A university field-robotics group lends equipment to inspection teams in plant halls. It needs a small perching quadcopter: one that flies to a rail, takes hold, stops its rotors and lets a camera watch for longer than a battery can keep it in the air.

The pilot cannot time the moment of contact, so the craft must take hold by itself at a light touch. It must stay there without power, then let go and be ready to perch again without a hand on it. There is no satellite fix indoors, so it needs another way to hold its position. People stand near and beginners bump into walls, so nothing beside the craft may reach a blade. Use is dry.

The rails are level stainless tubes, free for 300 mm all round between brackets. The group's chargers take 14.8 V lithium packs with XT60 plugs.

Cost matters moderately: this is a mid-priced tool, and a broken piece should be cheap to replace. The maker is a small electromechanical workshop with printing, machining, sheet and moulding work in house or nearby, and the usual suppliers of boards, fasteners and model-flight parts.

| Target | Value |
|---|---|
| Volume | 10 a year |
| Rail | 19 mm tube |
| Width; length, without camera and aerials | at most 220 mm; 250 mm |
| Mass ready to fly, without camera | at most 550 g |
| Payload | 100 g action camera, on its usual pronged mount with M5 bolt |
| Push that makes it take hold | at most 1 N |
| Downward pull held without power | 12 N |
| Flying time per charge | at least 4 min |
| Bump into a wall | 1 m/s without damage |

---

## What the rail and the wall ask

At the mass limit the craft and camera weigh 0.65 kg × 9.81 = 6.4 N, so the 12 N pull is nearly twice the weight. Two hooks share it, 6 N each.

For the bump I allow 2.5 mm between blade and guard. Stopping from 1 m/s in that distance gives 1²/(2 × 0.0025) = 200 m/s², or 20 g. That is 130 N on the guard and 20 N on the camera on average; a springy ring peaks at twice that, 260 N and 40 N.

## Where to perch, and with which rotors

| Choice | Option | At the brief's limits | Result |
|---|---|---|---|
| Perch | Sit on the rail | Mass centre 50 mm up, 10° tilt: 56 N mm; friction of 0.2 on a 9.5 mm radius needs 29 N of contact force | Loses |
| | Hang under it | Rights itself | Chosen |
| Propeller | 4-inch | With the same guards, 223 mm wide | Too wide |
| | 3-inch | Hover power up by 89/76: about 3.5 min even without camera; with it and the larger pack below, 4.4 × 76/89 = 3.8 min | Too short |
| | 3.5-inch, 89 mm | 198 mm wide, about 4.1 min without camera; 4.4 min with it and the larger pack | Chosen |
| Rotors | Above the arms | 11.5 mm left under the claw deck, where leads run | Loses |
| | Below the arms | 46.5 mm left | Chosen |
| Closing | Servo swings the fingers | 86° at 350°/s takes 0.25 s; at 0.3 m/s the craft has moved 74 mm | Too slow |
| | Buckled spring strip | Triggered by the rail itself | Chosen |

## A strip that the rail snaps through

Two comb fingers turn on two sliders. A 301 stainless strip, 15 × 0.05 mm and 38 mm long between its clamps, joins their roots. With the pivots 39.2 mm apart it arches up and holds the fingers open. The rail presses it through, and it throws them shut. I estimate a trigger force of 0.6 N and a peak stress of 910 MPa. A 0.1 mm strip would need eight times the push, 4.8 N, and twice the stress.

At 47 mm between the pivots the strip lies straight and the fingers open. It sits 3 mm above the pivots, so it buckles upward as they return, and the claw is armed again. A vee in the deck's rear wall centres the rail so that both fingers snap.

## The lock that carries the craft

Each hook meets the rail at 45°, so its force runs through the rail's centre, 17 mm inside the pivot and 10 mm above it. That leaves 6 × 17 − 6 × 10 = 42 N mm trying to open each finger. The strip holds only about 1.7 N mm.

A steel pin in each finger's heel, 7.5 mm from the pivot, therefore goes under an overhanging keeper on the rear wall when the sliders draw in. The keeper's face leans, which leaves a lever of 7.2 mm, so the pin carries 42/7.2 = 5.8 N. It stands out 10 mm to the middle of the wall: 5.8 × 10/0.785 = 74 MPa, easy for a steel dowel, which yields at 200 MPa or more. Two 4 mm magnets keep the sliders in without power.

## Drawing both sliders in together

Moving one slider alone would shift the grip off the rail, so two racks and an 18-tooth pinion move both, 6.5 mm each. The far slider has four lined bushes on 2 mm rods; the near one runs on vee ribs.

A standard servo drives the far slider through a 33 mm crank. The magnets (about 3.5 N) and the strip (0.5 N a slider) need 4.5 × 0.033 = 0.15 N m, against 0.4 N m rated. The stroke takes about 12° of crank. A Hall sensor on each slider reads a magnet in the finger, and the servo locks only when both fingers are within 10° of shut.

## Lift, arms and supply

With the camera, 610 g hovers on 1.5 N a rotor; at the mass limit, which the changes below must keep to, 650 g needs 1.6 N. The 2004 motors should give 4 to 5 N each. Torque follows thrust, so hover takes about 0.048 × 1.6/4.5 = 0.017 N m, against 0.03 rated. Each 3 mm shaft runs in two ball bearings.

An arm is 12 × 3.5 mm: 5 N × 55 mm/24.5 mm³ = 11 MPa at the hub. Phenolic laminate bears that, with a bending strength of about 100 MPa, and does not conduct beside open boards. Carbon plate would be stiffer.

The 850 mAh pack lies across the belly under a strap, between end stops. It feeds a four-channel controller through an XT60 and a 40 A slow fuse, in 14 AWG wire; the motors get 22 AWG. A board in the tail makes 6 V for the servo behind a 2 A fuse. An optical-flow and range sensor under the nose holds position indoors. Ties and clips keep the nose leads and the servo's lead out of the rotors. The claw lead has five ways, so it fits no other socket.

## Pieces for ten craft a year

No piece repays a mould at 10 to 40 a year.

| Pieces | Material | Process | What it asks of the shape |
|---|---|---|---|
| Arm, top, bottom, nose plates | Phenolic laminate, 3.5, 2.5, 2, 2 mm | Routed | Flat outlines, rounded inside corners, countersinks on one face |
| Guards | PA12 | Powder printed, painted | Hollow pylons without supports |
| Cheeks | Aluminium 6061-T6 | Milled, tapped, anodised | Flat profile |
| Cage and board standoffs | Aluminium 6061-T6 | Turned, tapped, anodised | Plain posts |
| Claw base, deck, sliders, pinion, crank, link, finger roots, clamps, combs | PETG | Filament printed, running bores reamed | Layers along necks and hooks, metal inserts |
| Camera and tail mounts, hood, battery stop, socket holder | PETG | Filament printed | A flat face for the bed |
| Strip | Stainless 301 | Laser cut, blackened | Flat |
| Pivot pins, bushes | Brass C360 | Turned | Plain journals |
| Flight and claw boards | FR4 | Etched, reflowed | Keyed sockets |
| Pads | Rubber, foam | Cut | Self-adhesive |

Motors, propellers, servo, controller, radio, sensors, pack, rods, magnets and screws are bought.

## Building it and getting back in

Motors go under the arm plate, the top plate over it, and the boards hang below on silicone grommets. The claw base follows with its servo, then cage, tail, guards and battery tray. The deck takes the sliders, pinion and rods, then the fingers with the strip already clamped. Crank, propellers and pack come last.

With the crank and the camera mount off, the servo slides out forwards with its lead on. The tray comes off without unsoldering, because the battery leads leave it through open notches. A comb is changed by two screws. The stop screw is set where the strip lies straight.

## Check against the brief

| Target | Verdict |
|---|---|
| 10 a year | Met: no tooling |
| 19 mm rail | Geometry met, with 8 mm of play between vee and hooks; the hanging craft's guards reach √(99² + 101²) = 141 mm from the rail's centre, within the 300 mm kept free |
| 220 × 250 mm | Met: 198 wide; 204 + 2 × 20 = 244 long over the guards' bumpers |
| 550 g | Not yet shown as drawn, as my estimate of 510 g is only 7% under the limit: 501 g of pieces and 9 g of leads. Missed with the changes below, as the larger pack alone makes it 564 g, 14 g over before its tray and eight grilles; the 58 g servo is the first place to save, as the claw asks 0.15 N m of its 0.4, but a smaller one needs new frames; weigh the first craft |
| 100 g camera | To be tested: the fork fits, but its bolt is only 48 mm below the rail when the rail lies in the vee, so a taller camera must be tilted |
| Push of 1 N | To be tested; estimate 0.6 N |
| 12 N without power | To be tested on a tether, also swinging. A downward pull keeps the sliders in: each hook draws its slider in with 6 N, while keeper and strip drive it out with 5.8 × cos 50° + 0.5 = 4.2 N. A pull more than 45° off upright may spread the sliders, and then the servo's gears must hold; the craft's own weight hardly pulls that way, as the claw turns on the round rail |
| 4 min | Missed with the camera, by estimate: 480 g would draw 9 A and fly 0.85 Ah × 0.8 × 60/9 A = 4.5 min; 510 g takes (510/480)^1.5 = 1.10 times the power, which leaves 4.1 min without camera, and 610 g with it takes (610/480)^1.5 = 1.43 times, which leaves about 3.2 min. A 1300 mAh pack, about 54 g heavier and in a larger tray, must replace it once that weight is saved elsewhere: 1.3 × 0.8 × 60/(9 × (650/480)^1.5) = 4.4 min even at the mass limit, before the grilles' loss; they may raise the power by a tenth at most, to be tested |
| 1 m/s bump | To be tested; the flow sensor's lead and hood stand up to 15 mm ahead of the rings and would strike before them, and further back the hood would lie under the blades. A bumper on each ring therefore stands 20 mm ahead, and still leads by 2.5 mm when the ring has given its 2.5 mm. One guard fits both sides, so it has a bumper at each end. The two wire aerials reach up to 39 mm beyond the bumpers and touch first, so the test must show that they spring back unharmed |
| Let go and re-arm in flight | To be tested |
| Watch for longer than it can fly | Met on energy: with the rotors off, the 5 V rail takes at most 5 V × 1 A = 5 W, against 14.8 V × 10 A = 148 W in hover; charge for the flight back must be kept |
| Position indoors | To be tested |
| Blades shielded at the side | Missed: closed rings keep walls off, but these are 6 mm high and open above and below, so a finger can still reach in; each rotor needs a finger-proof grille above and below. Their bars, fixing and weight have to be worked out, the lower ones in the 3.7 mm between blades and pack, and their loss of thrust tested |
| Dry use | Met; nothing is sealed |
| Chargers | Met: 14.8 V, XT60 |
| Mid-priced, cheap to mend | Not costed; the craft and its spare guards, combs and propellers have to be priced before release |

Trade-offs I accept:

- Until the pins are locked, the grip depends on friction and on a centred rail, so the rotors keep their thrust until then.
- The 8 mm of play lets the craft move on the rail, which the camera will see.
- A lasting servo stall would bring its converter close to its temperature limit, so the processor ends the pulses after 0.5 s.
- The cage has camera dampers, but the receiver must move before a pilot's camera fits.

The model that follows doesn't yet have the grilles or the larger pack. The grilles hold up its release, because people could be hurt without them. The pack can be fitted on the first craft once the weight is saved, before the other nine are built.

design.py (build123d, millimetres) builds the pieces and their assembly, and ends with product, the parts list, where each made piece names the folder of its shop programs. Its other words: bodies: what moves as one, the first standing still; joins: how the copies of a body hold; joints: a tree, each at 0 in the pose drawn; after: joints that move first; loose: taken away before the rest moves; stops: copies that meet at the end of a range; loops: pins that close a linkage; couples: gears, screws, belts and cables; springs: their two ends; cables: drawn only; order: each copy with the way it comes from, and how far; show: about six seconds of the product at work; stands: false if it is held, hung or bolted down; mounted: what a wall, door or bench holds; in_place: wound, tied or threaded where it sits; yearly: how many are made in a year; spec: the ratings, loads, sizes and flows of such a product; drives: what moves each axis; tools: tool points with their payload; balances: it walks, flies, swims or balances. Part 1 of 3:

FILE: design.py
"""Perching quadcopter: a guarded 3.5-inch pusher airframe with a bistable claw on its back."""

from math import acos, atan2, cos, degrees, hypot, pi, radians, sin, sqrt, tan

from build123d import *


# Fasteners
M2, M2_CLEAR, M2_HEAD, M2_SINK = 2, 2.2, 3.8, 4.5
SINK = (M2_SINK - M2_CLEAR) / 2
M2_INSERT, M2_INSERT_L = 3, 3
M3_INSERT, M3_INSERT_L = 4, 4
LEAD_IN = 0.3
M2_CORE, M2_TAP, M2_DRILL = 1.6, 5, 6.5
NUT_H, LOCK_NUT_H, WASHER_T = 1.6, 2.2, 0.3

# Airframe heights, from the battery strap up
STRAP_T, BATTERY_H, PAD_T = 1, 21, 1
BOTTOM_T, ARM_T, TOP_T, NOSE_T = 2, 3.5, 2.5, 2
BOTTOM_Z = STRAP_T + BATTERY_H + PAD_T
RING_Z = BOTTOM_Z + BOTTOM_T
RING_H, BODY_H = 6, 23
RING_TOP = RING_Z + RING_H
TOP_Z = RING_Z + BODY_H
ARM_Z = TOP_Z - ARM_T
BACK_Z = TOP_Z + TOP_T

# Rotors
MOTOR_X, MOTOR_Y = 49, 52
MOTORS = [(-MOTOR_X, -MOTOR_Y), (MOTOR_X, -MOTOR_Y), (MOTOR_X, MOTOR_Y), (-MOTOR_X, MOTOR_Y)]
MOTOR_PCD, MOTOR_FOOT = 12, 2.5  # 2004 motor seat: four M2 on a 12 mm circle
BELL_D, BELL_FROM, BELL_TO, BELL_WALL = 25, 4.5, 13, 1
STATOR_D, STATOR_FROM, STATOR_H, TEETH, POLES = 20, 6, 4, 12, 14
TUBE_D, TUBE_TO, SHAFT_D = 8, 10, 3
BEARING_D, BEARING_W = 6, 2.5  # MR63
BEARING_AT = (1.5, TUBE_TO - BEARING_W)
PROP_D, PROP_HUB_D, PROP_HUB_H, PROP_PILOT, PROP_SCREWS = 89, 10, 5.5, 1.5, 5  # T-mount
BLADE = [(4, 5.5, 32), (10, 9, 32), (18, 13.5, 26), (27, 15, 20), (36, 13, 16), (41, 9, 14), (44, 3, 13)]  # radius, chord, angle
PROP_ANGLES = (-14, 18, 98, 88)

# Plates
ARM_W, ARM_PAD_D, HUB, CLIP_HOLE, VENT_D = 12, 17, 33, 4.6, 14
TONGUE_W, TONGUE_END, TAIL_W, TAIL_END, WING_X = 30, -62, 19, 56, 31
STACK = 25.5  # flight stack: 25.5 mm square, turned 45 degrees
STACK_AT = [(STACK / sqrt(2) * x, STACK / sqrt(2) * y) for x, y in ((1, 0), (0, 1), (-1, 0), (0, -1))]
POST_X, POST_Y, POST_D = 26.5, 28, 4.5
POSTS = [(POST_X, 0), (0, POST_Y), (-POST_X, 0), (0, -POST_Y)]
POST_FLATS, STUD_L = 4, 5  # M2 hexagon standoff
TIE_X, TIE_Y, BRIDGE_X = 4, 73, (39, 53)  # guard screws
BRIDGE_AT = [(s * x, 0) for s in (1, -1) for x in BRIDGE_X]
NOSE_END, NOSE_W = -97, 32
SLOT_Y, LEAD_X, LEAD_Y, LEAD_HOLE, LEAD_MOUTH = 13, 4.8, 21, 5.6, 4.4  # strap slots and the battery leads' open notches
LEAD_D, PHASE_D, FEED_D, CORE_D = 3.5, 1.7, 1, 0.6  # wire of 14, 22, 26 and 30 AWG

# Guards
RING_BORE, RING_D, SEAM, SKIN = 94, 100, 0.25, 1.6
BUMPER = 20  # how far it stands ahead of its ring, and so ahead of the flow sensor's lead
WALL_H, PYLON_X, PYLON_TOP, PYLON_HOLLOW, PYLON_FOOT = 15, 23, 28, 33, 48
PORT_W, PORT_OFF, PORT_SILL = 18, -5.5, 8.5  # notch for the USB plug in one guard, and for the boot button in the other

# Camera cage and mounts
CHEEK_X, CHEEK_T, CHEEK_BAR, CHEEK_BEVEL = 11.5, 4, 5.5, 0.4
CAGE_W = 2 * CHEEK_X - CHEEK_T
CHEEK_FOOT, CHEEK_TAIL, CHEEK_CREST, CHEEK_BELLY = (-88, RING_TOP + NOSE_T), -31, (TONGUE_END - 4, TOP_Z + 3), TOP_Z - CHEEK_BAR
CHEEK_OUTLINE = [(CHEEK_FOOT[0] - 5, CHEEK_FOOT[1]), (CHEEK_FOOT[0] + 6, CHEEK_FOOT[1]), (CHEEK_CREST[0], CHEEK_BELLY), (CHEEK_TAIL, CHEEK_BELLY), (CHEEK_TAIL, TOP_Z),
                 (TONGUE_END - 2, TOP_Z), CHEEK_CREST, (-87, 58)]
NOSE_AT = [(s * x, y) for s in (-1, 1) for x, y in ((TIE_X, -TIE_Y), (CHEEK_X, CHEEK_FOOT[0]))]
CROSS_AT, DAMPER_AT, DAMPER_D, DAMPER_SQUEEZE = (-62, 45.5), (-81.5, 46), 9, 0.5
BAND_W, BAND_T, BAND_HEAD, BAND_LOOP = 1.8, 0.8, 2.6, (CHEEK_T + CORE_D, NOSE_T + CORE_D)  # cable ties that keep the nose's leads out of the rotors
BAND_Y, NOSE_BAND = (-40, -51), (-3, -86)
CHEEK_EYES = [(y, CHEEK_BELLY + BAND_LOOP[1] + BAND_T / 2) for y in BAND_Y]
NOSE_EYES = [(NOSE_BAND[0] + s * (BAND_LOOP[0] + BAND_T) / 2, NOSE_BAND[1]) for s in (-1, 1)]
MOUNT_Y = (-56.5, -34.5)
MOUNT_AT = [(s * CHEEK_X, y) for y in MOUNT_Y for s in (-1, 1)]
MOUNT_T, MOUNT_SINK = 3, 1
PRONG_T, PRONG_GAP, PRONG_R, PRONG_Y, PRONG_H, PRONG_HOLE = 3, 3.2, 7, -52, 10, 5.2  # action-camera fork, M5 bolt
FORK_DEPTH, NUT_FLATS, NUT_DEPTH = 8, 8.2, 1.8  # room for the camera's 15 mm fingers, and the pocket for its M5 nut
TAIL_MOUNT_W, TAIL_WALL, TAIL_FROM, TAIL_FLOOR = 24, 2, 43, 2
TAIL_AT = [(-5.5, 48), (5.5, 48)]
CREASES, CREASE_W, CREASE_DEPTH = [((52, 55), (65, 46.5)), ((63, 43.5), (71, 42.5)), ((45, 47), (48, 47))], 1.2, 0.8
HOOD_W, HOOD_L, HOOD_H, HOOD_WALL, HOOD_TONGUE, HOOD_Y = 34, 23, 10, 1.8, 3, -99
FLOW = (30, 19, 8)

# Boards and supply
BOARD_T, STACK_BOARD, STACK_HOLE, GROMMET_D, GROMMET_H = 1.6, 33, 3.2, 4.6, 6.6
GROMMET_Z = [ARM_Z - NUT_H - k * GROMMET_H for k in (1, 2)]
FLIGHT_Z, ESC_Z = [z + (GROMMET_H - BOARD_T) / 2 for z in GROMMET_Z]
SOCKET_H, SOCKET_L, SOCKET_EDGE = 2.9, 4.3, 15.7
CLAW_WAYS = 5  # the lead between the two boards fits no other socket
SOCKETS = {"controller": (0, 3, 8), "claw": (90, -3.5, CLAW_WAYS), "receiver": (180, 4, 4), "flow": (270, -4, 4)}  # edge, offset, ways
STACK_CORNER, CLAW_CORNER = 4, 1
USB, USB_AT = (8.9, 7.4, 3.3), (3.5, 13.2)  # USB-C receptacle
CLAW_BOARD, CLAW_BOARD_Y, CLAW_POST_H = (19, 33), TAIL_AT[0][1], 11
CLAW_BOARD_Z = TOP_Z - CLAW_POST_H - BOARD_T
SERVO_PLUG, SENSE_PLUG, SIGNAL_PLUG, SUPPLY_PLUG = (-4.1, -10), (4, SOCKET_EDGE), (5, -SOCKET_EDGE), (4, -7.8)
HEADER, HEADER_OFF, PLUG_TOP, SUPPLY = (6.6, 10.1, 11.8), 0.75, 19, (6.8, 6.6, 2)  # Molex SL and Pico-Lock
HEADER_SLOT, HEADER_AT = (8, 11.6), (SERVO_PLUG[0] + HEADER_OFF, CLAW_BOARD_Y + SERVO_PLUG[1])
BATTERY_L, BATTERY_W, STRAP_W, PAD_X = 66, 34, 15, 20.5
PAD_L, PAD_W, PACK_PLAY = 21, 15, 0.5
BUFFER_X, BUFFER_T, BUFFER_FOOT, BUFFER_TOE = BATTERY_L / 2 + PACK_PLAY + PAD_T, 2, 4, 10  # the pack's padded end stops
XT60, XT60_CHAMFER, XT60_PINS, XT60_PIN_D = (8.1, 15.5), 2.7, 7.2, 3.5  # Amass XT60: its chamfered side is minus
XT60_SOCKET_L, XT60_PLUG_L, XT60_NOSE, XT60_NOSE_L = 16, 8, (6.4, 13.8), 7.7
COLLAR_L, COLLAR_T, COLLAR_PLAY = 6, 2, 0.1  # holds the XT60 socket by its back end
INLINE, INLINE_NOSE, PLUG_GRIP = (11, 4.5, 5.5), 3, 0.04
FUSE, FEED_FUSE_D, FEED_FUSE_L = (5, 11, 8), 2.8, 7
XT60_AT = (sum(BRIDGE_X) / 2, -20, BOTTOM_Z - BUFFER_FOOT - COLLAR_PLAY - XT60[1] / 2)
XT60_BACK = XT60_AT[1] + XT60_SOCKET_L
MINUS_Z, PLUS_Z = [XT60_AT[2] + s * XT60_PINS / 2 for s in (-1, 1)]

# Claw base and servo
BASE_T, BASE_TIP_X, BASE_TIP_Y, BASE_SPARE = 3, 43, 33, 37.5
SERVO_L, SERVO_W, SERVO_HOLES = 40, 20, (48.5, 10)  # standard servo
SERVO_X, SERVO_Y, SERVO_Z = -10, -11, 66.5
SERVO_FLANGE, SERVO_FACE, SERVO_BACK, SPLINE_D, SPLINE_TO = 2.5, 12, 27, 5.9, 17
SERVO_AT = [(s * SERVO_HOLES[0] / 2, SERVO_Z + t * SERVO_HOLES[1] / 2) for s in (-1, 1) for t in (-1, 1)]
FRAME_X, FRAME_W, FRAME_BACK = 20.3, 8, 10
CLIP_EYE, CLIP_WALL, CLIP_MOUTH, CLIP_L = 4, 1.4, 1.4, 4.5  # clips for the servo's lead
CLIP_X, CLIP_Z, FOOT_CLIP = -FRAME_X - FRAME_W - 3, (73.5, 62.5), (-11, 21, 56)
SERVO_SEAMS = (-4, -21)
BOOT, BOOT_AT = (2, 4.6, 3.5), 3 - SERVO_BACK  # the strain relief of the servo's lead
NOTCH_DEPTH, NOTCH_MOUTH, NOTCH_FLOOR = 4.5, 6.2, 3.4  # its way through the far frame
HORN_D, HORN_T, HORN_FACE, HORN_PCD, HORN_BOLT = 20, 2.5, 18.5, 14, 2.6

# Claw deck and sliders
DECK_Z, DECK_T, DECK_W, DECK_FROM, DECK_TO = 78, 3, 39, -72, 40
DECK_TOP = DECK_Z + DECK_T
DECK_AT = [(s * (FRAME_X + FRAME_W / 2), y) for s in (-1, 1) for y in (-3, 3)]  # a driver reaches them between the rods
DECK_HOLE = 2.4  # M2 clearance, ISO 273 medium
BOX_FROM, BOX_TOP, END_T, END_TOP = 12, 96, 4, 93
SENSOR_PLUG, PLUG_BAND, BAND_TAIL = (4.5, 4, 5), (36.5, DECK_W / 2, 90), 6  # a white tie holds the Hall sensors' plug on the deck's rear wall
PLAY, STROKE, ARMED_STROKE = 0.3, 6.5, 2.6  # at the full stroke the beam lies straight; armed, the lock pins swing past the lock wall
SLIDER_W, SLIDER_IN, FAR_END, FAR_TOP, SLAB_TOP, BRIDGE_TOP = 32, 21.5, 45.5, 99, 93, 105.5
SILL_L, SILL_TOP, SLAB_Z = 5, 84.5, 86
VEE_Z, VEE = 89.5, 1.8
ROD_D, ROD_L, ROD_Y, ROD_Z, ROD_BORE = 2, 120, 6, 89.5, 2.1
SLEEVE_D, SLEEVE_L, SLEEVE_GRIP, SLEEVE_PLAY, BOSS_D, BOSS_END = 3.5, 3, 0.04, 0.06, 6.5, 54.5  # the far slider's bushes
POCKET, CATCH_D, CATCH_L, CATCH_Z, CATCH_WALL = (26.5, 41.5), 4, 4, 88, 1.8  # the magnets that keep the sliders drawn in
STOP_Y, STOP_Z, DOME_H = -12, 85, 6
MODULE, PINION_TEETH, GEAR_W, BACKLASH = 1, 18, 4, 0.25
PITCH_R = MODULE * PINION_TEETH / 2
RACK_END = -SLIDER_IN  # each rack butts on the other slider when the claw is locked
RACK_BACK, RIB_FROM, RIB_T, RIB_PLAY = 14, -6, 2.5, 0.25  # a rib behind each rack keeps it in mesh
BUSH_D, BUSH_BORE, BUSH_HOLE, SHORT_BUSH = 3.8, 2.1, 3.9, 4.6

# Crank and link
CRANK_R, CRANK_ANGLE, CRANK_T, CRANK_HUB, CRANK_W = 33, 19, 5.5, 11, 7
LINK_T, LINK_W, LINK_PIN = 4, 7, (-31, 95)
CRANK_PIN = (SERVO_X - CRANK_R * sin(radians(CRANK_ANGLE)), SERVO_Z + CRANK_R * cos(radians(CRANK_ANGLE)))
LINK_L = hypot(CRANK_PIN[0] - LINK_PIN[0], CRANK_PIN[1] - LINK_PIN[1])
LINK_Y = -SLIDER_W / 2 - PLAY
CRANK_BLOCK = LINK_Y - LINK_T - PLAY - (SERVO_Y - HORN_FACE)
DOWEL_L, DOWEL_IN = 12, 8

# Fingers and beam
PIVOT_X, PIVOT_Z, HEAD_R, SHOULDER_R = 17, 116, 4, 3.5
PIVOT_HOLE, PIVOT_D, PIVOT_EDGE, SIDE_PLAY = 3, 2.9, 0.1, 0.2
NECK_ANGLE, FINGER_SWING = 65, 100
ROOT_W, ROOT_L, ROOT_BACK, NECK_W, NECK_T, NECK_L, FOOT_T, SCREW_Y = 15.8, 9, 4.5, 14, 6, 14, 3.2, 4
KEY_H, KEY_FLAT = 0.8, 3.6  # the comb's tongue, seated in a groove across the neck
TAIL_ANGLE, TAIL_L = 50, 4.5  # the beam's seat on the shut finger lies flatter than the beam would, so the beam presses the finger onto its stop
CLAMP_U, CLAMP_TO, CLAMP_T = 4.3, 6.6, 1.6
CLAMP_L = TAIL_L + CLAMP_TO
BEAM_W, BEAM_T, BEAM_OFF = 15, 0.05, 3  # set off from the pivots toward the rail, so that a straight beam buckles upward
TAIL_FACE = BEAM_OFF - BEAM_T / 2
BEAM_FREE, BEAM_STEEP, BEAM_KNEE = 2 * (PIVOT_X + STROKE - TAIL_L), 68, 10  # its length between the clamps; locked, the slope of its flanks and the radius at each clamp
HEEL_R, HEEL_U, LOCK_R, LOCK_ANGLE, LOCK_PIN_L = 2.1, 8.3, 7.5, 33, 28  # the lock pin stands so far from the pivot, and so many degrees inside its plumb line
LOCK_PLAY, LOCK_TOP = 0.1, 111.7
KEEPER_LEAN, KEEPER_LAND = 50, 0.3  # the lock wall's keepers overhang the pins by so many degrees and run so far past their seats, so that no pin climbs out
LOCK_X = PIVOT_X - LOCK_R * sin(radians(LOCK_ANGLE)) - ROD_D / 2 - LOCK_PLAY
LOCK_CHIN, LOCK_FOOT, LOCK_SHOULDER, LOCK_WINDOW = 102, -8, (14, 105), ((0, 10), (87, 103))
SADDLE_ANGLE, RAIL_PLAY = 35, 8  # a vee in the lock wall centres the rail, so that both fingers snap
HOOK_X, HOOK_Z, HOOK_SLOT, HOOK_WALL = (-6, -2), 99, (1, 2.6), 1.6  # holds the far sensor's lead behind the lock wall
TINE_T, TINE_PITCH, TINE_R, TINE_LEAN, COMB_FOOT_W = 3, 7, 17, 45, 16
TIP_R, TIP_ANGLE, TIP_DEPTH = 24, 26, 2.2  # the inner tines reach down to the rail's flank, where they hold it before the sliders are in
OUTER_TIP = 157  # where the far comb's two outer tines end, round the rail
TIP_T, TIP_L = 1.6, 6  # the tines' points lead the combs into each other
RAIL_D, RAIL_L, RAIL_Z = 19, 200, 126
MAGNET_D, MAGNET_H, MAGNET_U = 3, 2, -5.8  # in each heel, nearest to its sensor when the finger is shut
HALL, HALL_X, HALL_SINK = (3.2, 4, 1.6), 20.5, 1  # flat TO-92 case

UP, DOWN, FORE, AFT, LEFT, RIGHT = (0, 0, 1), (0, 0, -1), (0, -1, 0), (0, 1, 0), (-1, 0, 0), (1, 0, 0)
ON_BASE = (Align.CENTER, Align.CENTER, Align.MIN)


def facing(point, way):
    """The place whose z axis leaves the point along that way."""
    return Plane(point, z_dir=way).location


def polar(radius, angle, centre=(0, 0)):
    return centre[0] + radius * cos(radians(angle)), centre[1] + radius * sin(radians(angle))


def block(xs, ys, zs, mode=Mode.ADD):
    """A box between three pairs of faces."""
    with Locations(tuple(sum(pair) / 2 for pair in (xs, ys, zs))):
        Box(*(abs(b - a) for a, b in (xs, ys, zs)), mode=mode)


def pegs(points, way, d, length, mode=Mode.ADD):
    """Cylinders that start at the points and run that way."""
    with Locations(*[facing(point, way) for point in points]):
        Cylinder(d / 2, length, align=ON_BASE, mode=mode)


def bores(points, way, d, depth, lead=0):
    """Holes from the points inward, with a 45 degree lead-in or countersink."""
    pegs(points, way, d, depth, Mode.SUBTRACT)
    if lead:
        with Locations(*[facing(point, way) for point in points]):
            Cone(d / 2 + lead, d / 2, lead, align=ON_BASE, mode=Mode.SUBTRACT)


def insert_holes(points, way, depth, d=M2_INSERT):
    """Seats for heat-set inserts, with room for the melt under them."""
    bores(points, way, d, depth, LEAD_IN)


def tapped_holes(points, way):
    bores(points, way, M2, M2_TAP)
    bores(points, way, M2_CORE, M2_DRILL)


def level(spots, z):
    return [(x, y, z) for x, y in spots]


def both(width):
    return -width / 2, width / 2


def neck(along, out):
    """A point of the closed right finger, from its pivot: along the neck, and square to it away from the rail."""
    return polar(out, NECK_ANGLE - 90, polar(along, NECK_ANGLE))


def tail(along, out):
    """A point of the finger's root, from its pivot: along the beam's seat, and square to it toward the rail."""
    return polar(out, TAIL_ANGLE - NECK_ANGLE + 90, polar(along, TAIL_ANGLE - NECK_ANGLE))


def heel():
    """Where the lock pin stands in the finger's root."""
    return polar(LOCK_R, 270 - LOCK_ANGLE - NECK_ANGLE)


def keeper():
    """The lock wall's right keeper: its root, its tip over the pin, and the top of its 45 degree back."""
    pin = polar(LOCK_R, 270 - LOCK_ANGLE, (PIVOT_X, PIVOT_Z))
    x, z = polar(KEEPER_LAND, 90 - KEEPER_LEAN, polar(ROD_D / 2 + LOCK_PLAY, 180 - KEEPER_LEAN, pin))
    return [(LOCK_X, z - (x - LOCK_X) / tan(radians(KEEPER_LEAN))), (x, z), (x + z - LOCK_TOP, LOCK_TOP)]


def beam_bow():
    """The radius of the locked beam's trough, the length of its straight flanks, and the height of its lowest point."""
    steep, seat = radians(BEAM_STEEP), radians(TAIL_ANGLE)
    x, z = polar(BEAM_OFF, TAIL_ANGLE + 90, polar(-TAIL_L, TAIL_ANGLE, (PIVOT_X, PIVOT_Z)))
    run, span = BEAM_FREE / 2 - BEAM_KNEE * (steep - seat), x - BEAM_KNEE * (sin(steep) - sin(seat))
    radius = (span - run * cos(steep)) / (sin(steep) - steep * cos(steep))
    flank = run - radius * steep
    return radius, flank, z - BEAM_KNEE * (cos(seat) - cos(steep)) - flank * sin(steep) - radius * (1 - cos(steep))


def arm_angle(x, y):
    return degrees(atan2(y, x))


def motor_holes(x, y):
    return [polar(MOTOR_PCD / 2, arm_angle(x, y) + 45 + 90 * k, (x, y)) for k in range(4)]


def corners(sketch, keep):
    return [v for v in sketch.vertices() if keep(v.X, v.Y)]


# ---------------------------------------------------------------- airframe


def make_arm_plate():
    with BuildPart() as part:
        with BuildSketch() as plan:
            for x, y in MOTORS[2:]:
                Rectangle(2 * hypot(x, y), ARM_W, rotation=arm_angle(x, y))
            Rectangle(HUB, HUB, rotation=45)
            with Locations(*MOTORS):
                Circle(ARM_PAD_D / 2)
            fillet(plan.vertices().filter_by(lambda v: hypot(v.X, v.Y) < hypot(MOTOR_X, MOTOR_Y) - 4), 3)
        extrude(amount=ARM_T)
        bores(level(STACK_AT + [h for m in MOTORS for h in motor_holes(*m)], 0), UP, M2_CLEAR, ARM_T)
        bores(level(MOTORS, 0), UP, CLIP_HOLE, ARM_T)  # room for the shafts' clips
        bores([(0, 0, 0)], UP, VENT_D, ARM_T)  # cooling air
    return part.part


def make_top_plate():
    with BuildPart() as part:
        with BuildSketch() as plan:
            side = [(TONGUE_W / 2, TONGUE_END), (TONGUE_W / 2, -37), (24, -32), (WING_X, -25), (WING_X - 3, -12), (WING_X, -4), (WING_X, 4), (WING_X - 3, 12),
                    (WING_X, 25), (24, 32), (TAIL_W / 2, TAIL_FROM - 0.5), (TAIL_W / 2, TAIL_END)]
            Polygon(*side, *[(-x, y) for x, y in reversed(side)], align=None)
            fillet(plan.vertices(), 3)
            with Locations(HEADER_AT):
                RectangleRounded(*HEADER_SLOT, 1.5, mode=Mode.SUBTRACT)  # for the servo's plug
        extrude(amount=TOP_T)
        bores(level(POSTS + MOUNT_AT + TAIL_AT, 0), UP, M2_CLEAR, TOP_T)
        bores(level(STACK_AT, TOP_T), DOWN, M2_CLEAR, TOP_T, SINK)
        bores([(0, 0, 0)], UP, VENT_D, TOP_T)  # cooling air
    return part.part


def make_bottom_plate():
    """Battery tray: a star between the four rotors."""
    with BuildPart() as part:
        with BuildSketch() as plan:
            Rectangle(2 * BRIDGE_X[1] + 9, 2 * POST_Y + 9)
            with Locations(*MOTORS):
                Circle(RING_BORE / 2 + 0.5, mode=Mode.SUBTRACT)
            fillet(plan.vertices(), 2)
            for s in (-1, 1):  # the leads slip out sideways, so the tray comes off without unsoldering
                with Locations(Location((s * LEAD_X, LEAD_Y), arm_angle(s * (MOTOR_X - LEAD_X), MOTOR_Y - LEAD_Y))):
                    Circle(LEAD_HOLE / 2, mode=Mode.SUBTRACT)
                    Rectangle(2 * LEAD_HOLE, LEAD_MOUTH, align=(Align.MIN, Align.CENTER), mode=Mode.SUBTRACT)
            with Locations((0, -SLOT_Y), (0, SLOT_Y)):
                SlotOverall(STRAP_W + 4, 3, mode=Mode.SUBTRACT)
        extrude(amount=BOTTOM_T)
        bores(level(POSTS, 0), UP, M2_CLEAR, BOTTOM_T, SINK)
        bores(level(BRIDGE_AT, 0), UP, M2_CLEAR, BOTTOM_T)
    return part.part


def make_nose_plate():
    with BuildPart() as part:
        with BuildSketch() as plan:
            with Locations((0, (NOSE_END - TIE_Y + 4) / 2)):
                Rectangle(NOSE_W, -NOSE_END - TIE_Y + 4)
            with Locations(*MOTORS[:2]):
                Circle(RING_BORE / 2 - 1, mode=Mode.SUBTRACT)
            fillet(plan.vertices(), 2)
        extrude(amount=NOSE_T)
        bores(level(NOSE_AT + NOSE_EYES, 0), UP, M2_CLEAR, NOSE_T)
    return part.part


def make_guard():
    """Two rings with a bumper each, the bridge between them, the body's side wall and the pylon that rises to the top plate."""
    rings = MOTORS[1:3]
    notch_x = MOTOR_X + 21
    notch_r = hypot(notch_x - MOTOR_X, MOTOR_Y) - RING_D / 2 + 0.02
    with BuildPart() as pylon:
        with BuildSketch(Plane.XZ):
            with BuildLine():
                Polyline((PYLON_FOOT, RING_H - 1), (PYLON_FOOT, 2), (PYLON_X, 2), (PYLON_X, BODY_H), (PYLON_TOP - 2, BODY_H))
                Spline((PYLON_TOP - 2, BODY_H), (PYLON_TOP + 4, BODY_H - 4), (PYLON_FOOT - 6, RING_H + 2.5), (PYLON_FOOT, RING_H - 1), tangents=((1, 0), (1, -0.3)))
            make_face()
        extrude(amount=16, both=True)
        bores(level(rings, 0), UP, RING_BORE + 0.2, BODY_H)
        crest = [e for e in pylon.edges() if e.geom_type == GeomType.BSPLINE and e.bounding_box().size.X > 10 and e.bounding_box().size.Z > 10]
        fillet(crest, 2.5)
    with BuildPart() as hollow:
        with BuildSketch(Plane.XZ):
            Polygon((PYLON_X, SKIN), (PYLON_HOLLOW, SKIN), (PYLON_HOLLOW, RING_H + 7), (PYLON_TOP, BODY_H - 4), (PYLON_X, BODY_H - 3), align=None)
        extrude(amount=16, both=True)
        bores(level(rings, 0), UP, RING_BORE + 2 * SKIN + 0.6, BODY_H)
    with BuildPart() as wall:
        with BuildSketch(Plane.XZ):
            Polygon((5, 2), (PYLON_X + 2, 2), (PYLON_X + 2, WALL_H), (14, WALL_H), (5, RING_H - 1), align=None)
        extrude(amount=MOTOR_Y, both=True)
        pegs(level(rings, 0), UP, RING_BORE + 2 * SKIN + 0.4, WALL_H, Mode.INTERSECT)
        bores(level(rings, 0), UP, RING_BORE + 0.4, WALL_H)
        with Locations(Rot(0, 0, -45) * Pos(STACK_BOARD / 2, PORT_OFF, PORT_SILL)):
            Box(STACK_BOARD / 2, PORT_W, WALL_H, align=(Align.MIN, Align.CENTER, Align.MIN), mode=Mode.SUBTRACT)
    with BuildPart() as part:
        with BuildSketch() as plan:
            with Locations(*rings):
                Circle(RING_D / 2)
            foot, tip = RING_D / 2 - 2.5, RING_D / 2 + BUMPER
            bumper = [(14, foot), (5, tip - 2), (3, tip), (-3, tip), (-5, tip - 2), (-14, foot)]
            window = [(9.5, RING_D / 2 + 1), (2.5, tip - 3), (-2.5, tip - 3), (-9.5, RING_D / 2 + 1)]
            for s in (-1, 1):
                for outline, mode in ((bumper, Mode.ADD), (window, Mode.SUBTRACT)):
                    Polygon(*[(MOTOR_X + s * x, s * (MOTOR_Y + y)) for x, y in outline], align=None, mode=mode)
            with Locations(((PYLON_X + notch_x) / 2, 0)):
                Rectangle(notch_x - PYLON_X, 24)
            with Locations((6, -TIE_Y + 8), (6, TIE_Y - 8)):
                Rectangle(12, 24)
            with Locations((notch_x + 2, 0)):
                SlotCenterToCenter(4, 2 * notch_r, mode=Mode.SUBTRACT)
            with Locations((SEAM - 5, 0)):
                Rectangle(10, 4 * MOTOR_Y, mode=Mode.SUBTRACT)
            with Locations(*rings):
                Circle(RING_BORE / 2, mode=Mode.SUBTRACT)
        extrude(amount=RING_H)
        rims = part.edges().filter_by(GeomType.CIRCLE).filter_by(lambda e: abs(e.radius - RING_BORE / 2) < 0.01)
        fillet(rims, 1.2)
        add(wall.part)
        add(pylon.part)
        add(hollow.part, mode=Mode.SUBTRACT)
        bores([(POST_X, 0, 0)], UP, POST_D + 0.4, BODY_H, 0.4)
        insert_holes(level(BRIDGE_AT[:2], 0), UP, M2_INSERT_L + 1.5)
        bores(level([(TIE_X, -TIE_Y), (TIE_X, TIE_Y)], 0), UP, 2.4, RING_H)
    return part.part


def make_cheek():
    """Side of the camera cage. Its x is the craft's y, its y the craft's height."""
    with BuildPart() as part:
        with BuildSketch() as plan:
            Polygon(*CHEEK_OUTLINE, align=None)
            fillet(corners(plan, lambda x, y: hypot(x - CHEEK_CREST[0], y - CHEEK_CREST[1]) > 0.1), 2)
        extrude(amount=CHEEK_T)
        chamfer(part.faces().filter_by(Axis.Z).edges(), CHEEK_BEVEL)
        bores([(*DAMPER_AT, 0)], UP, DAMPER_D, CHEEK_T)
        bores(level([CROSS_AT, *CHEEK_EYES], 0), UP, M2_CLEAR, CHEEK_T)
        bores([(y, TOP_Z, CHEEK_T / 2) for y in MOUNT_Y], FORE, M2, CHEEK_BAR)
        tapped_holes([(*CHEEK_FOOT, CHEEK_T / 2)], AFT)
    return part.part


def standoff(length, d=POST_D, edge=0.3):
    """A round post, tapped M2 at both ends."""
    with BuildPart() as part:
        Cylinder(d / 2, length, align=ON_BASE)
        chamfer(part.edges().filter_by(GeomType.CIRCLE), edge)
        for z, way in ((0, UP), (length, DOWN)):
            tapped_holes([(0, 0, z)], way)
    return part.part


def make_cage_standoff():
    return standoff(CAGE_W)


def make_board_standoff():
    return standoff(CLAW_POST_H)


def make_camera_mount():
    front, back = MOUNT_Y
    with BuildPart() as part:
        with BuildSketch() as plan:
            with Locations((0, (front + back) / 2)):
                RectangleRounded(2 * CHEEK_X + 8, back - front + 8, 4)
            with Locations((-CHEEK_X - 22, (front + back) / 2), (CHEEK_X + 22, (front + back) / 2)):
                Circle(19.5, mode=Mode.SUBTRACT)
            with Locations((0, back + 9)):
                Circle(9, mode=Mode.SUBTRACT)  # clears the claw base's tip
        extrude(amount=MOUNT_T)
        chamfer(part.faces().sort_by(Axis.Z)[-1].edges(), 0.5)
        for k in (-1, 0, 1):
            with BuildSketch(Plane.YZ.offset(k * (PRONG_T + PRONG_GAP))):
                with Locations((PRONG_Y, PRONG_H)):
                    Circle(PRONG_R)
                Polygon((PRONG_Y - PRONG_R, 1), (PRONG_Y + PRONG_R + 4, 1), polar(PRONG_R, 20, (PRONG_Y, PRONG_H)), (PRONG_Y - PRONG_R, PRONG_H), align=None)
            extrude(amount=PRONG_T / 2, both=True)
        side = 1.5 * PRONG_T + PRONG_GAP
        with Locations(facing((side, PRONG_Y, PRONG_H), RIGHT)):
            Cone(5.5, 4.5, 1, align=ON_BASE)
        with BuildSketch(Plane.YZ.offset(-side)):
            with Locations((PRONG_Y, PRONG_H)):
                RegularPolygon(NUT_FLATS / 2, 6, major_radius=False, rotation=30)
        extrude(amount=NUT_DEPTH, mode=Mode.SUBTRACT)
        for s in (-1, 1):
            block((s * PRONG_T / 2, s * (PRONG_T / 2 + PRONG_GAP)), (front - 4, PRONG_Y + FORK_DEPTH), (PRONG_H - FORK_DEPTH, PRONG_H), Mode.SUBTRACT)
        bores([(-side, PRONG_Y, PRONG_H)], RIGHT, PRONG_HOLE, 2 * side + 1)
        bores(level(MOUNT_AT, 0), UP, 2.4, MOUNT_T)
        bores(level(MOUNT_AT, MOUNT_T - MOUNT_SINK), UP, 4.6, MOUNT_T)
    return part.part


def make_tail_mount():
    """Two wings round the claw board, a foot on the guards and a raked aerial holder, through which the Hall sensor's lead runs."""
    inner = TAIL_MOUNT_W / 2 - TAIL_WALL
    back = CLAW_BOARD_Y + CLAW_BOARD[1] / 2 + 4.5
    rake = Plane((0, back + 1, 45), x_dir=RIGHT, z_dir=(0, 1, 1))
    with BuildPart() as part:
        with BuildSketch(Plane.YZ):
            Polygon((TAIL_FROM, 35), (TIE_Y, 35), (TIE_Y, 45), (back, 47), (50, 58), (TAIL_FROM, 53), align=None)
        extrude(amount=TAIL_MOUNT_W / 2, both=True)
        block(both(2 * inner), (TAIL_FROM, back), (30, 60), Mode.SUBTRACT)
        block(both(2 * inner), (TAIL_FROM, TAIL_END), (BACK_Z, BACK_Z + TAIL_FLOOR))
        block(both(2 * TIE_X + 7), (back, TIE_Y + 3.5), (RING_TOP, 44))
        with BuildSketch(rake):
            RectangleRounded(19, 13, 3)
        extrude(amount=19)
        for z in (2.5, 7):
            with BuildSketch(rake.offset(z)):
                with Locations((0, 5)):
                    RectangleRounded(20.6, 6, 2)
            extrude(amount=0.8, both=True)  # ribs that keep a cable tie
        with Locations(rake.location * Pos(0, 0, -8)):
            Cylinder(3.5, 28, align=ON_BASE, mode=Mode.SUBTRACT)
        front = Plane(rake.from_local_coords((0, 0, 11.5)), x_dir=RIGHT, z_dir=-rake.y_dir)
        with BuildSketch(front.offset(5)):
            RectangleRounded(14, 11, 4.5)
        extrude(amount=2, mode=Mode.SUBTRACT)  # dished seat
        with BuildSketch(front):
            with Locations((0, -1.5)):
                SlotOverall(13, 3, rotation=90)
            with Locations((0, 3.5)):
                SlotOverall(9, 3)
        extrude(amount=7, mode=Mode.SUBTRACT)  # keyhole for a T aerial
        for s in (-1, 1):
            with BuildSketch(Plane.YZ.offset(s * TAIL_MOUNT_W / 2)):
                for start, end in CREASES:
                    SlotCenterPoint((Vector(start) + Vector(end)) / 2, end, CREASE_W)
            extrude(amount=-s * CREASE_DEPTH, mode=Mode.SUBTRACT)
        bores(level(TAIL_AT, BACK_Z), UP, 2.4, TAIL_FLOOR)
        insert_holes(level([(-TIE_X, TIE_Y), (TIE_X, TIE_Y)], RING_TOP), UP, M2_INSERT_L + 2)
    return part.part


def make_sensor_hood():
    """Its top face lies on z = 0, against the guards' undersides."""
    with BuildPart() as part:
        with BuildSketch():
            with Locations((0, HOOD_Y)):
                RectangleRounded(HOOD_W, HOOD_L, 2)
        extrude(amount=-HOOD_H)
        with BuildSketch():
            Polygon((-9, HOOD_Y), (9, HOOD_Y), (7, -TIE_Y + 3), (-7, -TIE_Y + 3), align=None)
        extrude(amount=-HOOD_TONGUE)
        block(both(HOOD_W - 2 * HOOD_WALL), [HOOD_Y + y for y in both(HOOD_L - 2 * HOOD_WALL)], (-HOOD_H, -HOOD_WALL), Mode.SUBTRACT)
        with BuildSketch() as window:
            Polygon(*[(x, HOOD_Y + y) for x, y in ((-9, -7), (2, -7), (6, -2), (12, 0), (12, 8), (-9, 8))], align=None)
            fillet(window.vertices(), 1.5)
        extrude(amount=-HOOD_WALL, mode=Mode.SUBTRACT)
        block((-HOOD_W / 2 + 3, 11), (HOOD_Y - HOOD_L / 2, HOOD_Y), (-HOOD_H, -HOOD_WALL - 1), Mode.SUBTRACT)  # plug and lamp
        bores(level([(-TIE_X, -TIE_Y), (TIE_X, -TIE_Y)], 0), DOWN, 2.4, HOOD_TONGUE)
    return part.part


def pad(length, width):
    with BuildPart() as part:
        with BuildSketch():
            RectangleRounded(length, width, 2)
        extrude(amount=PAD_T)
    return part.part


def make_sensor_pad():
    return pad(*FLOW[:2])


def make_battery_pad():
    return pad(PAD_L, PAD_W)  # over the pack and at both its ends


def make_battery_stop():
    """A ribbed wall at the pack's end, on a foot whose screws stand behind it."""
    under, back, low = BOTTOM_Z - BUFFER_FOOT, BUFFER_X + BUFFER_T, BOTTOM_Z - PAD_T - PAD_W
    with BuildPart() as part:
        with BuildSketch(Plane.XY.offset(under)) as plan:
            side = [(BUFFER_X, PAD_L / 2), (back + 1, PAD_L / 2), (XT60_AT[0], BUFFER_TOE / 2), (BRIDGE_X[1] + 4, BUFFER_TOE / 2)]
            Polygon(*[(x, -y) for x, y in side], *reversed(side), align=None)
            fillet(corners(plan, lambda x, y: x > BRIDGE_X[1]), 2)
        extrude(amount=BUFFER_FOOT)
        block((BUFFER_X, back), both(PAD_L), (low, under))
        for s in (-1, 1):
            with BuildSketch(Plane.XZ.offset(s * (BUFFER_TOE - BUFFER_T) / 2)):
                Polygon((back, low), (back + 5, under), (back, under), align=None)
            extrude(amount=BUFFER_T / 2, both=True)
        bores(level(BRIDGE_AT[:2], BOTTOM_Z), DOWN, 2.4, BUFFER_FOOT)
    return part.part


def xt60_section(width, height, bevel):
    """The outline of an XT60, square at the top and chamfered at the bottom."""
    x, z = width / 2, height / 2
    return [(x, z), (-x, z), (-x, bevel - z), (bevel - x, -z), (x - bevel, -z), (x, bevel - z)]


def xt60_bar(grow, ys, mode=Mode.ADD):
    """A length of the XT60's outline, grown all round."""
    corners = xt60_section(XT60[0] + 2 * grow, XT60[1] + 2 * grow, XT60_CHAMFER + grow * (2 - sqrt(2)))
    extrude(Plane.XZ.offset(-ys[0]) * Face(Wire.make_polygon(corners)), ys[1] - ys[0], dir=AFT, mode=mode)


def make_socket_holder():
    """The pack's other end stop, with a keyed collar in which the XT60 socket is glued against a shoulder."""
    mouth = XT60_SOCKET_L - COLLAR_L
    with BuildPart() as collar:
        xt60_bar(COLLAR_PLAY + COLLAR_T, (mouth, XT60_SOCKET_L + 1.5))
        block((BUFFER_X + BUFFER_T - XT60_AT[0], XT60[0] / 2 + COLLAR_PLAY + COLLAR_T), (mouth, XT60_SOCKET_L + 1.5), (0, BOTTOM_Z - XT60_AT[2]))
    with BuildPart() as room:
        xt60_bar(COLLAR_PLAY, (0, XT60_SOCKET_L))
        xt60_bar(-1.2, (0, XT60_SOCKET_L + 2))
        block(both(FUSE[0] + 0.7), (0, XT60_SOCKET_L + 2), (0, XT60[1] / 2 + COLLAR_PLAY))
    with BuildPart() as part:
        add(make_battery_stop())
        with Locations(XT60_AT):
            add(collar.part)
            add(room.part, mode=Mode.SUBTRACT)
    return part.part


def make_flight_board():
    with BuildPart() as part:
        with BuildSketch():
            RectangleRounded(STACK_BOARD, STACK_BOARD, STACK_CORNER)
            with GridLocations(STACK, STACK, 2, 2):
                Circle(STACK_HOLE / 2, mode=Mode.SUBTRACT)
        extrude(amount=BOARD_T)
    return part.part


def make_claw_board():
    with BuildPart() as part:
        with BuildSketch():
            RectangleRounded(*CLAW_BOARD, CLAW_CORNER)
            with Locations(*[(x, y - CLAW_BOARD_Y) for x, y in TAIL_AT]):
                Circle(M2_CLEAR / 2, mode=Mode.SUBTRACT)
        extrude(amount=BOARD_T)
    return part.part


# ---------------------------------------------------------------- claw


def make_claw_base():
    """A diamond foot with two open frames that hold the servo and carry the deck."""
    height, outer = DECK_Z - BACK_Z, FRAME_X + FRAME_W
    with BuildPart() as part:
        with BuildSketch() as plan:
            quarter = [(BASE_TIP_X + 2, 0), (outer - 3, 13.5), (7, BASE_TIP_Y - 5)]
            half = [*quarter, (0, BASE_TIP_Y + 2.5), *[(-x, y) for x, y in quarter[:0:-1]]]
            Polygon(*half, *[(-x, -y) for x, y in half], align=None)
            fillet(plan.vertices(), 4)
        extrude(amount=BASE_T)
        chamfer(part.faces().sort_by(Axis.Z)[-1].edges(), 0.5)
        for s in (-1, 1):
            block((s * FRAME_X, s * outer), (SERVO_Y, FRAME_BACK), (0, height))
            block((s * FRAME_X, s * outer), (SERVO_Y + 4.5, FRAME_BACK - 5), (BASE_T + 6, height - 5), Mode.SUBTRACT)
            with BuildSketch(Plane.XY.offset(BASE_T)):
                Polygon(*[(s * x, s * y) for x, y in ((outer, -8), (BASE_SPARE - 3.5, -4), (BASE_SPARE - 3.5, 4), (outer, 8))], align=None)
            with BuildSketch(Plane.XY.offset(BASE_T + 6)):
                Polygon(*[(s * x, s * y) for x, y in ((outer, -8), (outer + 0.4, -4), (outer + 0.4, 4), (outer, 8))], align=None)
            loft(ruled=True)  # buttress
        with BuildSketch(Plane.XZ.offset(-FRAME_BACK)):  # the servo slides in and out from the front with its lead on
            with Locations((-FRAME_X - NOTCH_DEPTH / 2, SERVO_Z - BACK_Z)):
                Trapezoid(NOTCH_MOUTH, NOTCH_DEPTH, degrees(atan2(NOTCH_DEPTH, (NOTCH_MOUTH - NOTCH_FLOOR) / 2)), rotation=90)
        extrude(amount=FRAME_BACK - SERVO_Y, mode=Mode.SUBTRACT)
        clips = [Plane((CLIP_X, SERVO_Y, z - BACK_Z), x_dir=LEFT, z_dir=AFT) for z in CLIP_Z]
        for place in [*clips, Plane((FOOT_CLIP[0] - CLIP_L / 2, FOOT_CLIP[1], FOOT_CLIP[2] - BACK_Z), x_dir=UP, z_dir=RIGHT)]:
            with BuildSketch(place):
                Circle(CLIP_EYE / 2 + CLIP_WALL)
                Rectangle(CLIP_EYE / 2 + CLIP_WALL, CLIP_EYE + 2 * CLIP_WALL, align=(Align.MAX, Align.CENTER))
                Circle(CLIP_EYE / 2, mode=Mode.SUBTRACT)
                Rectangle(CLIP_EYE, CLIP_MOUTH, align=(Align.MIN, Align.CENTER), mode=Mode.SUBTRACT)
            extrude(amount=CLIP_L)
        insert_holes([(x, SERVO_Y, z - BACK_Z) for x, z in SERVO_AT], AFT, 4.5, M3_INSERT)
        insert_holes(level(DECK_AT, height), DOWN, M2_INSERT_L + 1)
        insert_holes(level(POSTS, 0), UP, M2_INSERT_L + 1)
        bores([(0, 0, 0)], UP, VENT_D, BASE_T)  # the boards' cooling air leaves under the servo
        bores(level([(-BASE_SPARE, 0), (BASE_SPARE, 0)], 0), UP, M2, BASE_T)
    return part.part


def vee(y, grow=0):
    """Section of a guide rib on the wall at y."""
    way = -1 if y > 0 else 1
    return [(y - way * 0.5, VEE_Z - VEE - 0.5 - grow), (y + way * (VEE + grow), VEE_Z), (y - way * 0.5, VEE_Z + VEE + 0.5 + grow)][::-way]


def make_deck():
    """Its rear wall locks both fingers' pins when the sliders are drawn in, and the vee in the wall's top is the rail's seat."""
    channel, gear_top, lug = SLIDER_W / 2 + PLAY, DECK_TOP + PLAY + GEAR_W, -POCKET[1] + PLAY
    with BuildPart() as part:
        block((DECK_FROM, DECK_TO), both(DECK_W), (DECK_Z, DECK_TOP))
        for s in (-1, 1):
            block((BOX_FROM, DECK_TO), (s * channel, s * DECK_W / 2), (DECK_Z, BOX_TOP))
        fillet([e for e in part.edges().filter_by(Axis.Z) if abs(e.center().Y) > DECK_W / 2 - 0.1 and abs(e.center().X - BOX_FROM) > 1], 2)
        with BuildSketch(Plane.YZ.offset(BOX_FROM)):
            for s in (-1, 1):
                Polygon(*vee(s * channel), align=None)
        extrude(amount=DECK_TO - BOX_FROM)
        with BuildSketch(Plane.XZ.offset(-DECK_W / 2)):
            floor = RAIL_Z - RAIL_PLAY - RAIL_D / 2 / cos(radians(SADDLE_ANGLE))
            lip = (LOCK_TOP - floor) / tan(radians(SADDLE_ANGLE))
            Polygon((LOCK_FOOT, DECK_TOP), (LOCK_SHOULDER[0], DECK_TOP), LOCK_SHOULDER, (LOCK_X, sum(LOCK_SHOULDER) - LOCK_X), *keeper(), (lip, LOCK_TOP), (0, floor),
                    (-lip, LOCK_TOP), *[(-x, z) for x, z in reversed(keeper())], (-LOCK_X, LOCK_CHIN), (LOCK_FOOT, LOCK_CHIN - LOCK_X - LOCK_FOOT), align=None)
        extrude(amount=DECK_W / 2 - channel)
        with BuildSketch(Plane((HOOK_X[0], DECK_W / 2, HOOK_Z), x_dir=AFT, z_dir=RIGHT)):
            (gap, high), out = HOOK_SLOT, HOOK_SLOT[0] + HOOK_WALL
            Polygon((0, -high - out), (out, -high), (out, high), (gap, high), (gap / 2, high - gap / 2), (gap, high / 2), (gap, -high / 2), (0, -high / 2), align=None)
        extrude(amount=HOOK_X[1] - HOOK_X[0])
        block(LOCK_WINDOW[0], (channel, DECK_W / 2), LOCK_WINDOW[1], Mode.SUBTRACT)
        band, eye = [PLUG_BAND[0] + x for x in both(BAND_W + 2 * PLAY)], PLUG_BAND[2] - BAND_T - PLAY
        block(band, (channel, PLUG_BAND[1] - SENSOR_PLUG[1] / 2), (eye, BOX_TOP), Mode.SUBTRACT)  # the plug's tie runs behind the guide rib
        block(band, (channel, DECK_W / 2), (eye, PLUG_BAND[2]), Mode.SUBTRACT)
        for s in (-1, 1):
            block((RIB_FROM, BOX_FROM), (s * (RACK_BACK + RIB_PLAY), s * (RACK_BACK + RIB_PLAY + RIB_T)), (DECK_TOP, gear_top))
        block((DECK_TO - SILL_L, DECK_TO), both(2 * channel), (DECK_TOP, SILL_TOP))
        block((DECK_FROM, DECK_FROM + END_T), (STOP_Y - 4, ROD_Y + 4), (DECK_TOP, END_TOP))
        block((lug, lug + CATCH_L), both(CATCH_D + 2 * CATCH_WALL), (DECK_TOP, CATCH_Z + CATCH_D / 2 + CATCH_WALL))
        bores([(lug, 0, CATCH_Z)], RIGHT, CATCH_D + 0.1, CATCH_L)
        bores([(DECK_FROM, s * ROD_Y, ROD_Z) for s in (-1, 1)], RIGHT, ROD_BORE, END_T, LEAD_IN)
        insert_holes([(DECK_FROM, STOP_Y, STOP_Z)], RIGHT, END_T, M3_INSERT)
        insert_holes([(0, 0, DECK_TOP)], DOWN, DECK_T)
        bores(level(DECK_AT, DECK_TOP), DOWN, DECK_HOLE, DECK_T, (M2_SINK - DECK_HOLE) / 2)
    return part.part

def slider(outline):
    """What both sliders share: the two finger posts, the finger's stops, the Hall sensor's seat and the rack. The outline is the slider's outer side."""
    floor, pivot, gap = DECK_TOP + PLAY, (PIVOT_X, PIVOT_Z), ROOT_W / 2 + SIDE_PLAY
    ridge = polar(ROOT_BACK / cos(radians(FINGER_SWING / 2)), NECK_ANGLE - 90 - FINGER_SWING / 2, pivot)
    pitch, flank = pi * MODULE, tan(radians(20)) * MODULE
    with BuildPart() as part:
        with BuildSketch(Plane.XZ):
            Polygon((SLIDER_IN, floor), *outline, (SLIDER_IN + 3, BRIDGE_TOP), (SLIDER_IN, BRIDGE_TOP), align=None)
        extrude(amount=SLIDER_W / 2, both=True)
        for s in (-1, 1):
            with BuildSketch(Plane.XZ.offset(s * gap)) as post:
                Polygon((SLIDER_IN, BRIDGE_TOP - 1), (SLIDER_IN + 3.5, BRIDGE_TOP - 1), (SLIDER_IN + 3, PIVOT_Z + 1), polar(HEAD_R, 65, pivot), polar(HEAD_R, 240, pivot),
                        (SLIDER_IN - 1, PIVOT_Z - 6.5), align=None)
                fillet(corners(post, lambda x, z: x > SLIDER_IN and z > PIVOT_Z), SHOULDER_R)
                with Locations(pivot):
                    Circle(HEAD_R)
            extrude(amount=s * (SLIDER_W / 2 - gap))
            with BuildSketch(Plane.XZ.offset(s * gap)):
                Polygon(ridge, polar(2, NECK_ANGLE + 180, ridge), (SLIDER_IN, BRIDGE_TOP - 1), (SLIDER_IN + 2.5, BRIDGE_TOP - 1), polar(4.5, NECK_ANGLE - FINGER_SWING, ridge), align=None)
            extrude(amount=-s * 2.2)
        seat, edge = BRIDGE_TOP - HALL_SINK, HALL_X - HALL[0] / 2
        with BuildSketch(Plane.XZ):
            Polygon((SLIDER_IN, seat), (edge, seat), (edge, seat - 1), (SLIDER_IN, seat - 1 - SLIDER_IN + edge), align=None)
        extrude(amount=HALL[1] / 2, both=True)
        block((SLIDER_IN, DECK_TO), both(HALL[1] + 0.2), (seat, BRIDGE_TOP), Mode.SUBTRACT)
        for s in (-1, 1):
            bores([(PIVOT_X, s * SLIDER_W / 2, PIVOT_Z)], (0, -s, 0), PIVOT_HOLE, SLIDER_W / 2, LEAD_IN)
        with BuildSketch(Plane.XY.offset(floor)):
            back = PITCH_R + 1.25 * MODULE
            Polygon((RACK_END, back), (SLIDER_IN, back), (SLIDER_IN, RACK_BACK), (RACK_END, RACK_BACK), align=None)
            half = (pitch - BACKLASH) / 4
            with Locations(*[(k * pitch, PITCH_R) for k in range(-4, 7)]):
                Polygon((-half + flank, -MODULE), (half - flank, -MODULE), (half + 1.25 * flank, 1.25 * MODULE), (-half - 1.25 * flank, 1.25 * MODULE), align=None)
        extrude(amount=GEAR_W)
    return part.part


def make_near_slider():
    floor = DECK_TOP + PLAY
    with BuildPart() as part:
        add(slider([(SLIDER_IN + 4, floor), (SLIDER_IN + 4, SLAB_Z), (DECK_TO, SLAB_Z), (DECK_TO, SLAB_TOP), (DECK_TO - 8, SLAB_TOP), (DECK_TO - 9, SLAB_TOP + 3)]))
        with BuildSketch(Plane.YZ.offset(SLIDER_IN)):
            for s in (-1, 1):
                Polygon(*vee(s * (SLIDER_W / 2 + PLAY), PLAY * sqrt(2)), align=None)
        extrude(amount=DECK_TO - SLIDER_IN, mode=Mode.SUBTRACT)
        for s in (-1, 1):
            block((SLIDER_IN, DECK_TO), (s * RACK_BACK, s * SLIDER_W / 2), (floor, SLAB_Z), Mode.SUBTRACT)  # passes the deck's ribs on its way in
        bores([(SLIDER_IN, s * ROD_Y, ROD_Z) for s in (-1, 1)], RIGHT, ROD_BORE, DECK_TO - SLIDER_IN, LEAD_IN)
    return part.part


def make_far_slider():
    """Drawn like the near slider, on the +x side; it is fitted turned half round."""
    floor = DECK_TOP + PLAY
    with BuildPart() as part:
        add(slider([(FAR_END, floor), (FAR_END, FAR_TOP - 3), (FAR_END - 3, FAR_TOP), (SLIDER_IN + 8, FAR_TOP)]))
        block(POCKET, both(ROOT_W + 2), (floor, BRIDGE_TOP), Mode.SUBTRACT)
        pegs([(FAR_END, s * ROD_Y, ROD_Z) for s in (-1, 1)], RIGHT, BOSS_D, BOSS_END - FAR_END)  # they lengthen its guide
        for x, way in ((BOSS_END, LEFT), (SLIDER_IN, RIGHT)):
            bores([(x, s * ROD_Y, ROD_Z) for s in (-1, 1)], way, SLEEVE_D, (BOSS_END - SLIDER_IN) / 2, LEAD_IN)
        bores([(FAR_END, 0, CATCH_Z)], LEFT, CATCH_D + 0.1, CATCH_L)
        insert_holes([(-LINK_PIN[0], SLIDER_W / 2, LINK_PIN[1])], FORE, M2_INSERT_L + 1.5)
    return part.part


def make_pinion():
    base, root, tip = PITCH_R * cos(radians(20)), PITCH_R - 1.25 * MODULE, PITCH_R + MODULE
    involute = lambda r: degrees(tan(acos(base / r)) - acos(base / r))
    half = lambda r: degrees((pi * MODULE - BACKLASH) / 4 / PITCH_R) + involute(PITCH_R) - involute(r)
    radii = [base + (tip - base) * k / 3 for k in range(4)]
    with BuildPart() as part:
        with BuildSketch():
            with BuildLine():
                for k in range(PINION_TEETH):
                    at, step = 360 * k / PINION_TEETH, 360 / PINION_TEETH
                    Line(polar(root, at - half(base)), polar(base, at - half(base)))
                    Spline(*[polar(r, at - half(r)) for r in radii])
                    Line(polar(tip, at - half(tip)), polar(tip, at + half(tip)))
                    Spline(*[polar(r, at + half(r)) for r in reversed(radii)])
                    Polyline(polar(base, at + half(base)), polar(root, at + half(base)), polar(root, at + step - half(base)))
            make_face()
        extrude(amount=GEAR_W)
        bores([(0, 0, GEAR_W)], DOWN, BUSH_HOLE, GEAR_W, LEAD_IN)
    return part.part


def make_crank():
    """Along +y from the servo's axis; it lies on the horn at z = 0, and its pin block points to -z."""
    with BuildPart() as part:
        with BuildSketch() as plan:
            side = [(CRANK_HUB / 2 - 1, -4), (CRANK_HUB / 2, 9), (CRANK_W / 2, 17), (CRANK_W / 2, CRANK_R + CRANK_W / 2)]
            Polygon(*side, *[(-x, y) for x, y in reversed(side)], align=None)
            fillet(corners(plan, lambda x, y: 0 < y < CRANK_R), 10)
            fillet(corners(plan, lambda x, y: y < 0 or y > CRANK_R), 1.5)
        extrude(amount=CRANK_T)
        with BuildSketch():
            with Locations((0, CRANK_R)):
                RectangleRounded(CRANK_W, CRANK_W, 1.5)
        extrude(amount=-CRANK_BLOCK)
        bores([(0, 0, 0), (0, HORN_PCD / 2, 0)], UP, HORN_BOLT, CRANK_T)
        bores([(0, CRANK_R, -CRANK_BLOCK)], UP, ROD_BORE, DOWEL_IN, LEAD_IN)
    return part.part


def make_link():
    with BuildPart() as part:
        with BuildSketch():
            with Locations((LINK_L / 2, 0)):
                SlotCenterToCenter(LINK_L, LINK_W)
        extrude(amount=LINK_T)
        bores([(0, 0, LINK_T)], DOWN, BUSH_HOLE, LINK_T, LEAD_IN)
        bores([(LINK_L, 0, LINK_T)], DOWN, ROD_BORE, LINK_T, LEAD_IN)
    return part.part


def key_section():
    """The comb's tongue and the neck's groove: along the neck, and square to it."""
    return [(NECK_L, KEY_FLAT / 2 + KEY_H), (NECK_L - KEY_H, KEY_FLAT / 2), (NECK_L - KEY_H, -KEY_FLAT / 2), (NECK_L, -KEY_FLAT / 2 - KEY_H)]


def make_finger_root():
    """x runs along the neck from the pivot; the beam's seat runs over the pivot, and the heel carries the lock pin and the magnet."""
    pin, turn = heel(), radians(NECK_ANGLE - TAIL_ANGLE)
    nook = tail(CLAMP_TO + PLAY, TAIL_FACE)
    with BuildPart() as part:
        with BuildSketch(Plane.XZ):
            Polygon((-HEEL_U, -ROOT_BACK), (ROOT_L - 0.5, -ROOT_BACK), (ROOT_L, -NECK_T / 2), (ROOT_L, NECK_T / 2), (nook[0] + (NECK_T / 2 - nook[1]) * tan(turn), NECK_T / 2), nook,
                    tail(-TAIL_L, TAIL_FACE), polar(HEEL_R - 0.1, 105, pin), polar(HEEL_R - 0.1, 192, pin), align=None)
            with Locations(pin):
                Circle(HEEL_R)
        extrude(amount=ROOT_W / 2, both=True)
        block((ROOT_L, NECK_L), both(NECK_W), both(NECK_T))
        with BuildSketch(Plane.XZ):
            Polygon(*key_section(), align=None)
        extrude(amount=NECK_W / 2, both=True, mode=Mode.SUBTRACT)
        for s in (-1, 1):
            bores([(0, s * ROOT_W / 2, 0)], (0, -s, 0), PIVOT_HOLE, ROOT_W / 2, LEAD_IN)
            bores([(pin[0], s * ROOT_W / 2, pin[1])], (0, -s, 0), ROD_BORE, ROOT_W / 2, LEAD_IN)
        insert_holes([(NECK_L - KEY_H, s * SCREW_Y, 0) for s in (-1, 1)], LEFT, M2_INSERT_L + 1.5)
        x, z = tail(CLAMP_U, TAIL_FACE)
        insert_holes([(x, s * SCREW_Y, z) for s in (-1, 1)], (-sin(turn), 0, -cos(turn)), M2_INSERT_L + 1)
        bores([(MAGNET_U, 0, -ROOT_BACK)], UP, MAGNET_D + 0.1, MAGNET_H)
    return part.part


def make_pivot_pin():
    return standoff(SLIDER_W, PIVOT_D, PIVOT_EDGE)


def make_beam_clamp():
    with BuildPart() as part:
        with BuildSketch():
            with Locations((CLAMP_TO - CLAMP_L / 2, 0)):
                RectangleRounded(CLAMP_L, ROOT_W, 0.4)
            with Locations((CLAMP_U, -SCREW_Y), (CLAMP_U, SCREW_Y)):
                Circle(M2_CLEAR / 2, mode=Mode.SUBTRACT)
        extrude(amount=CLAMP_T)
    return part.part
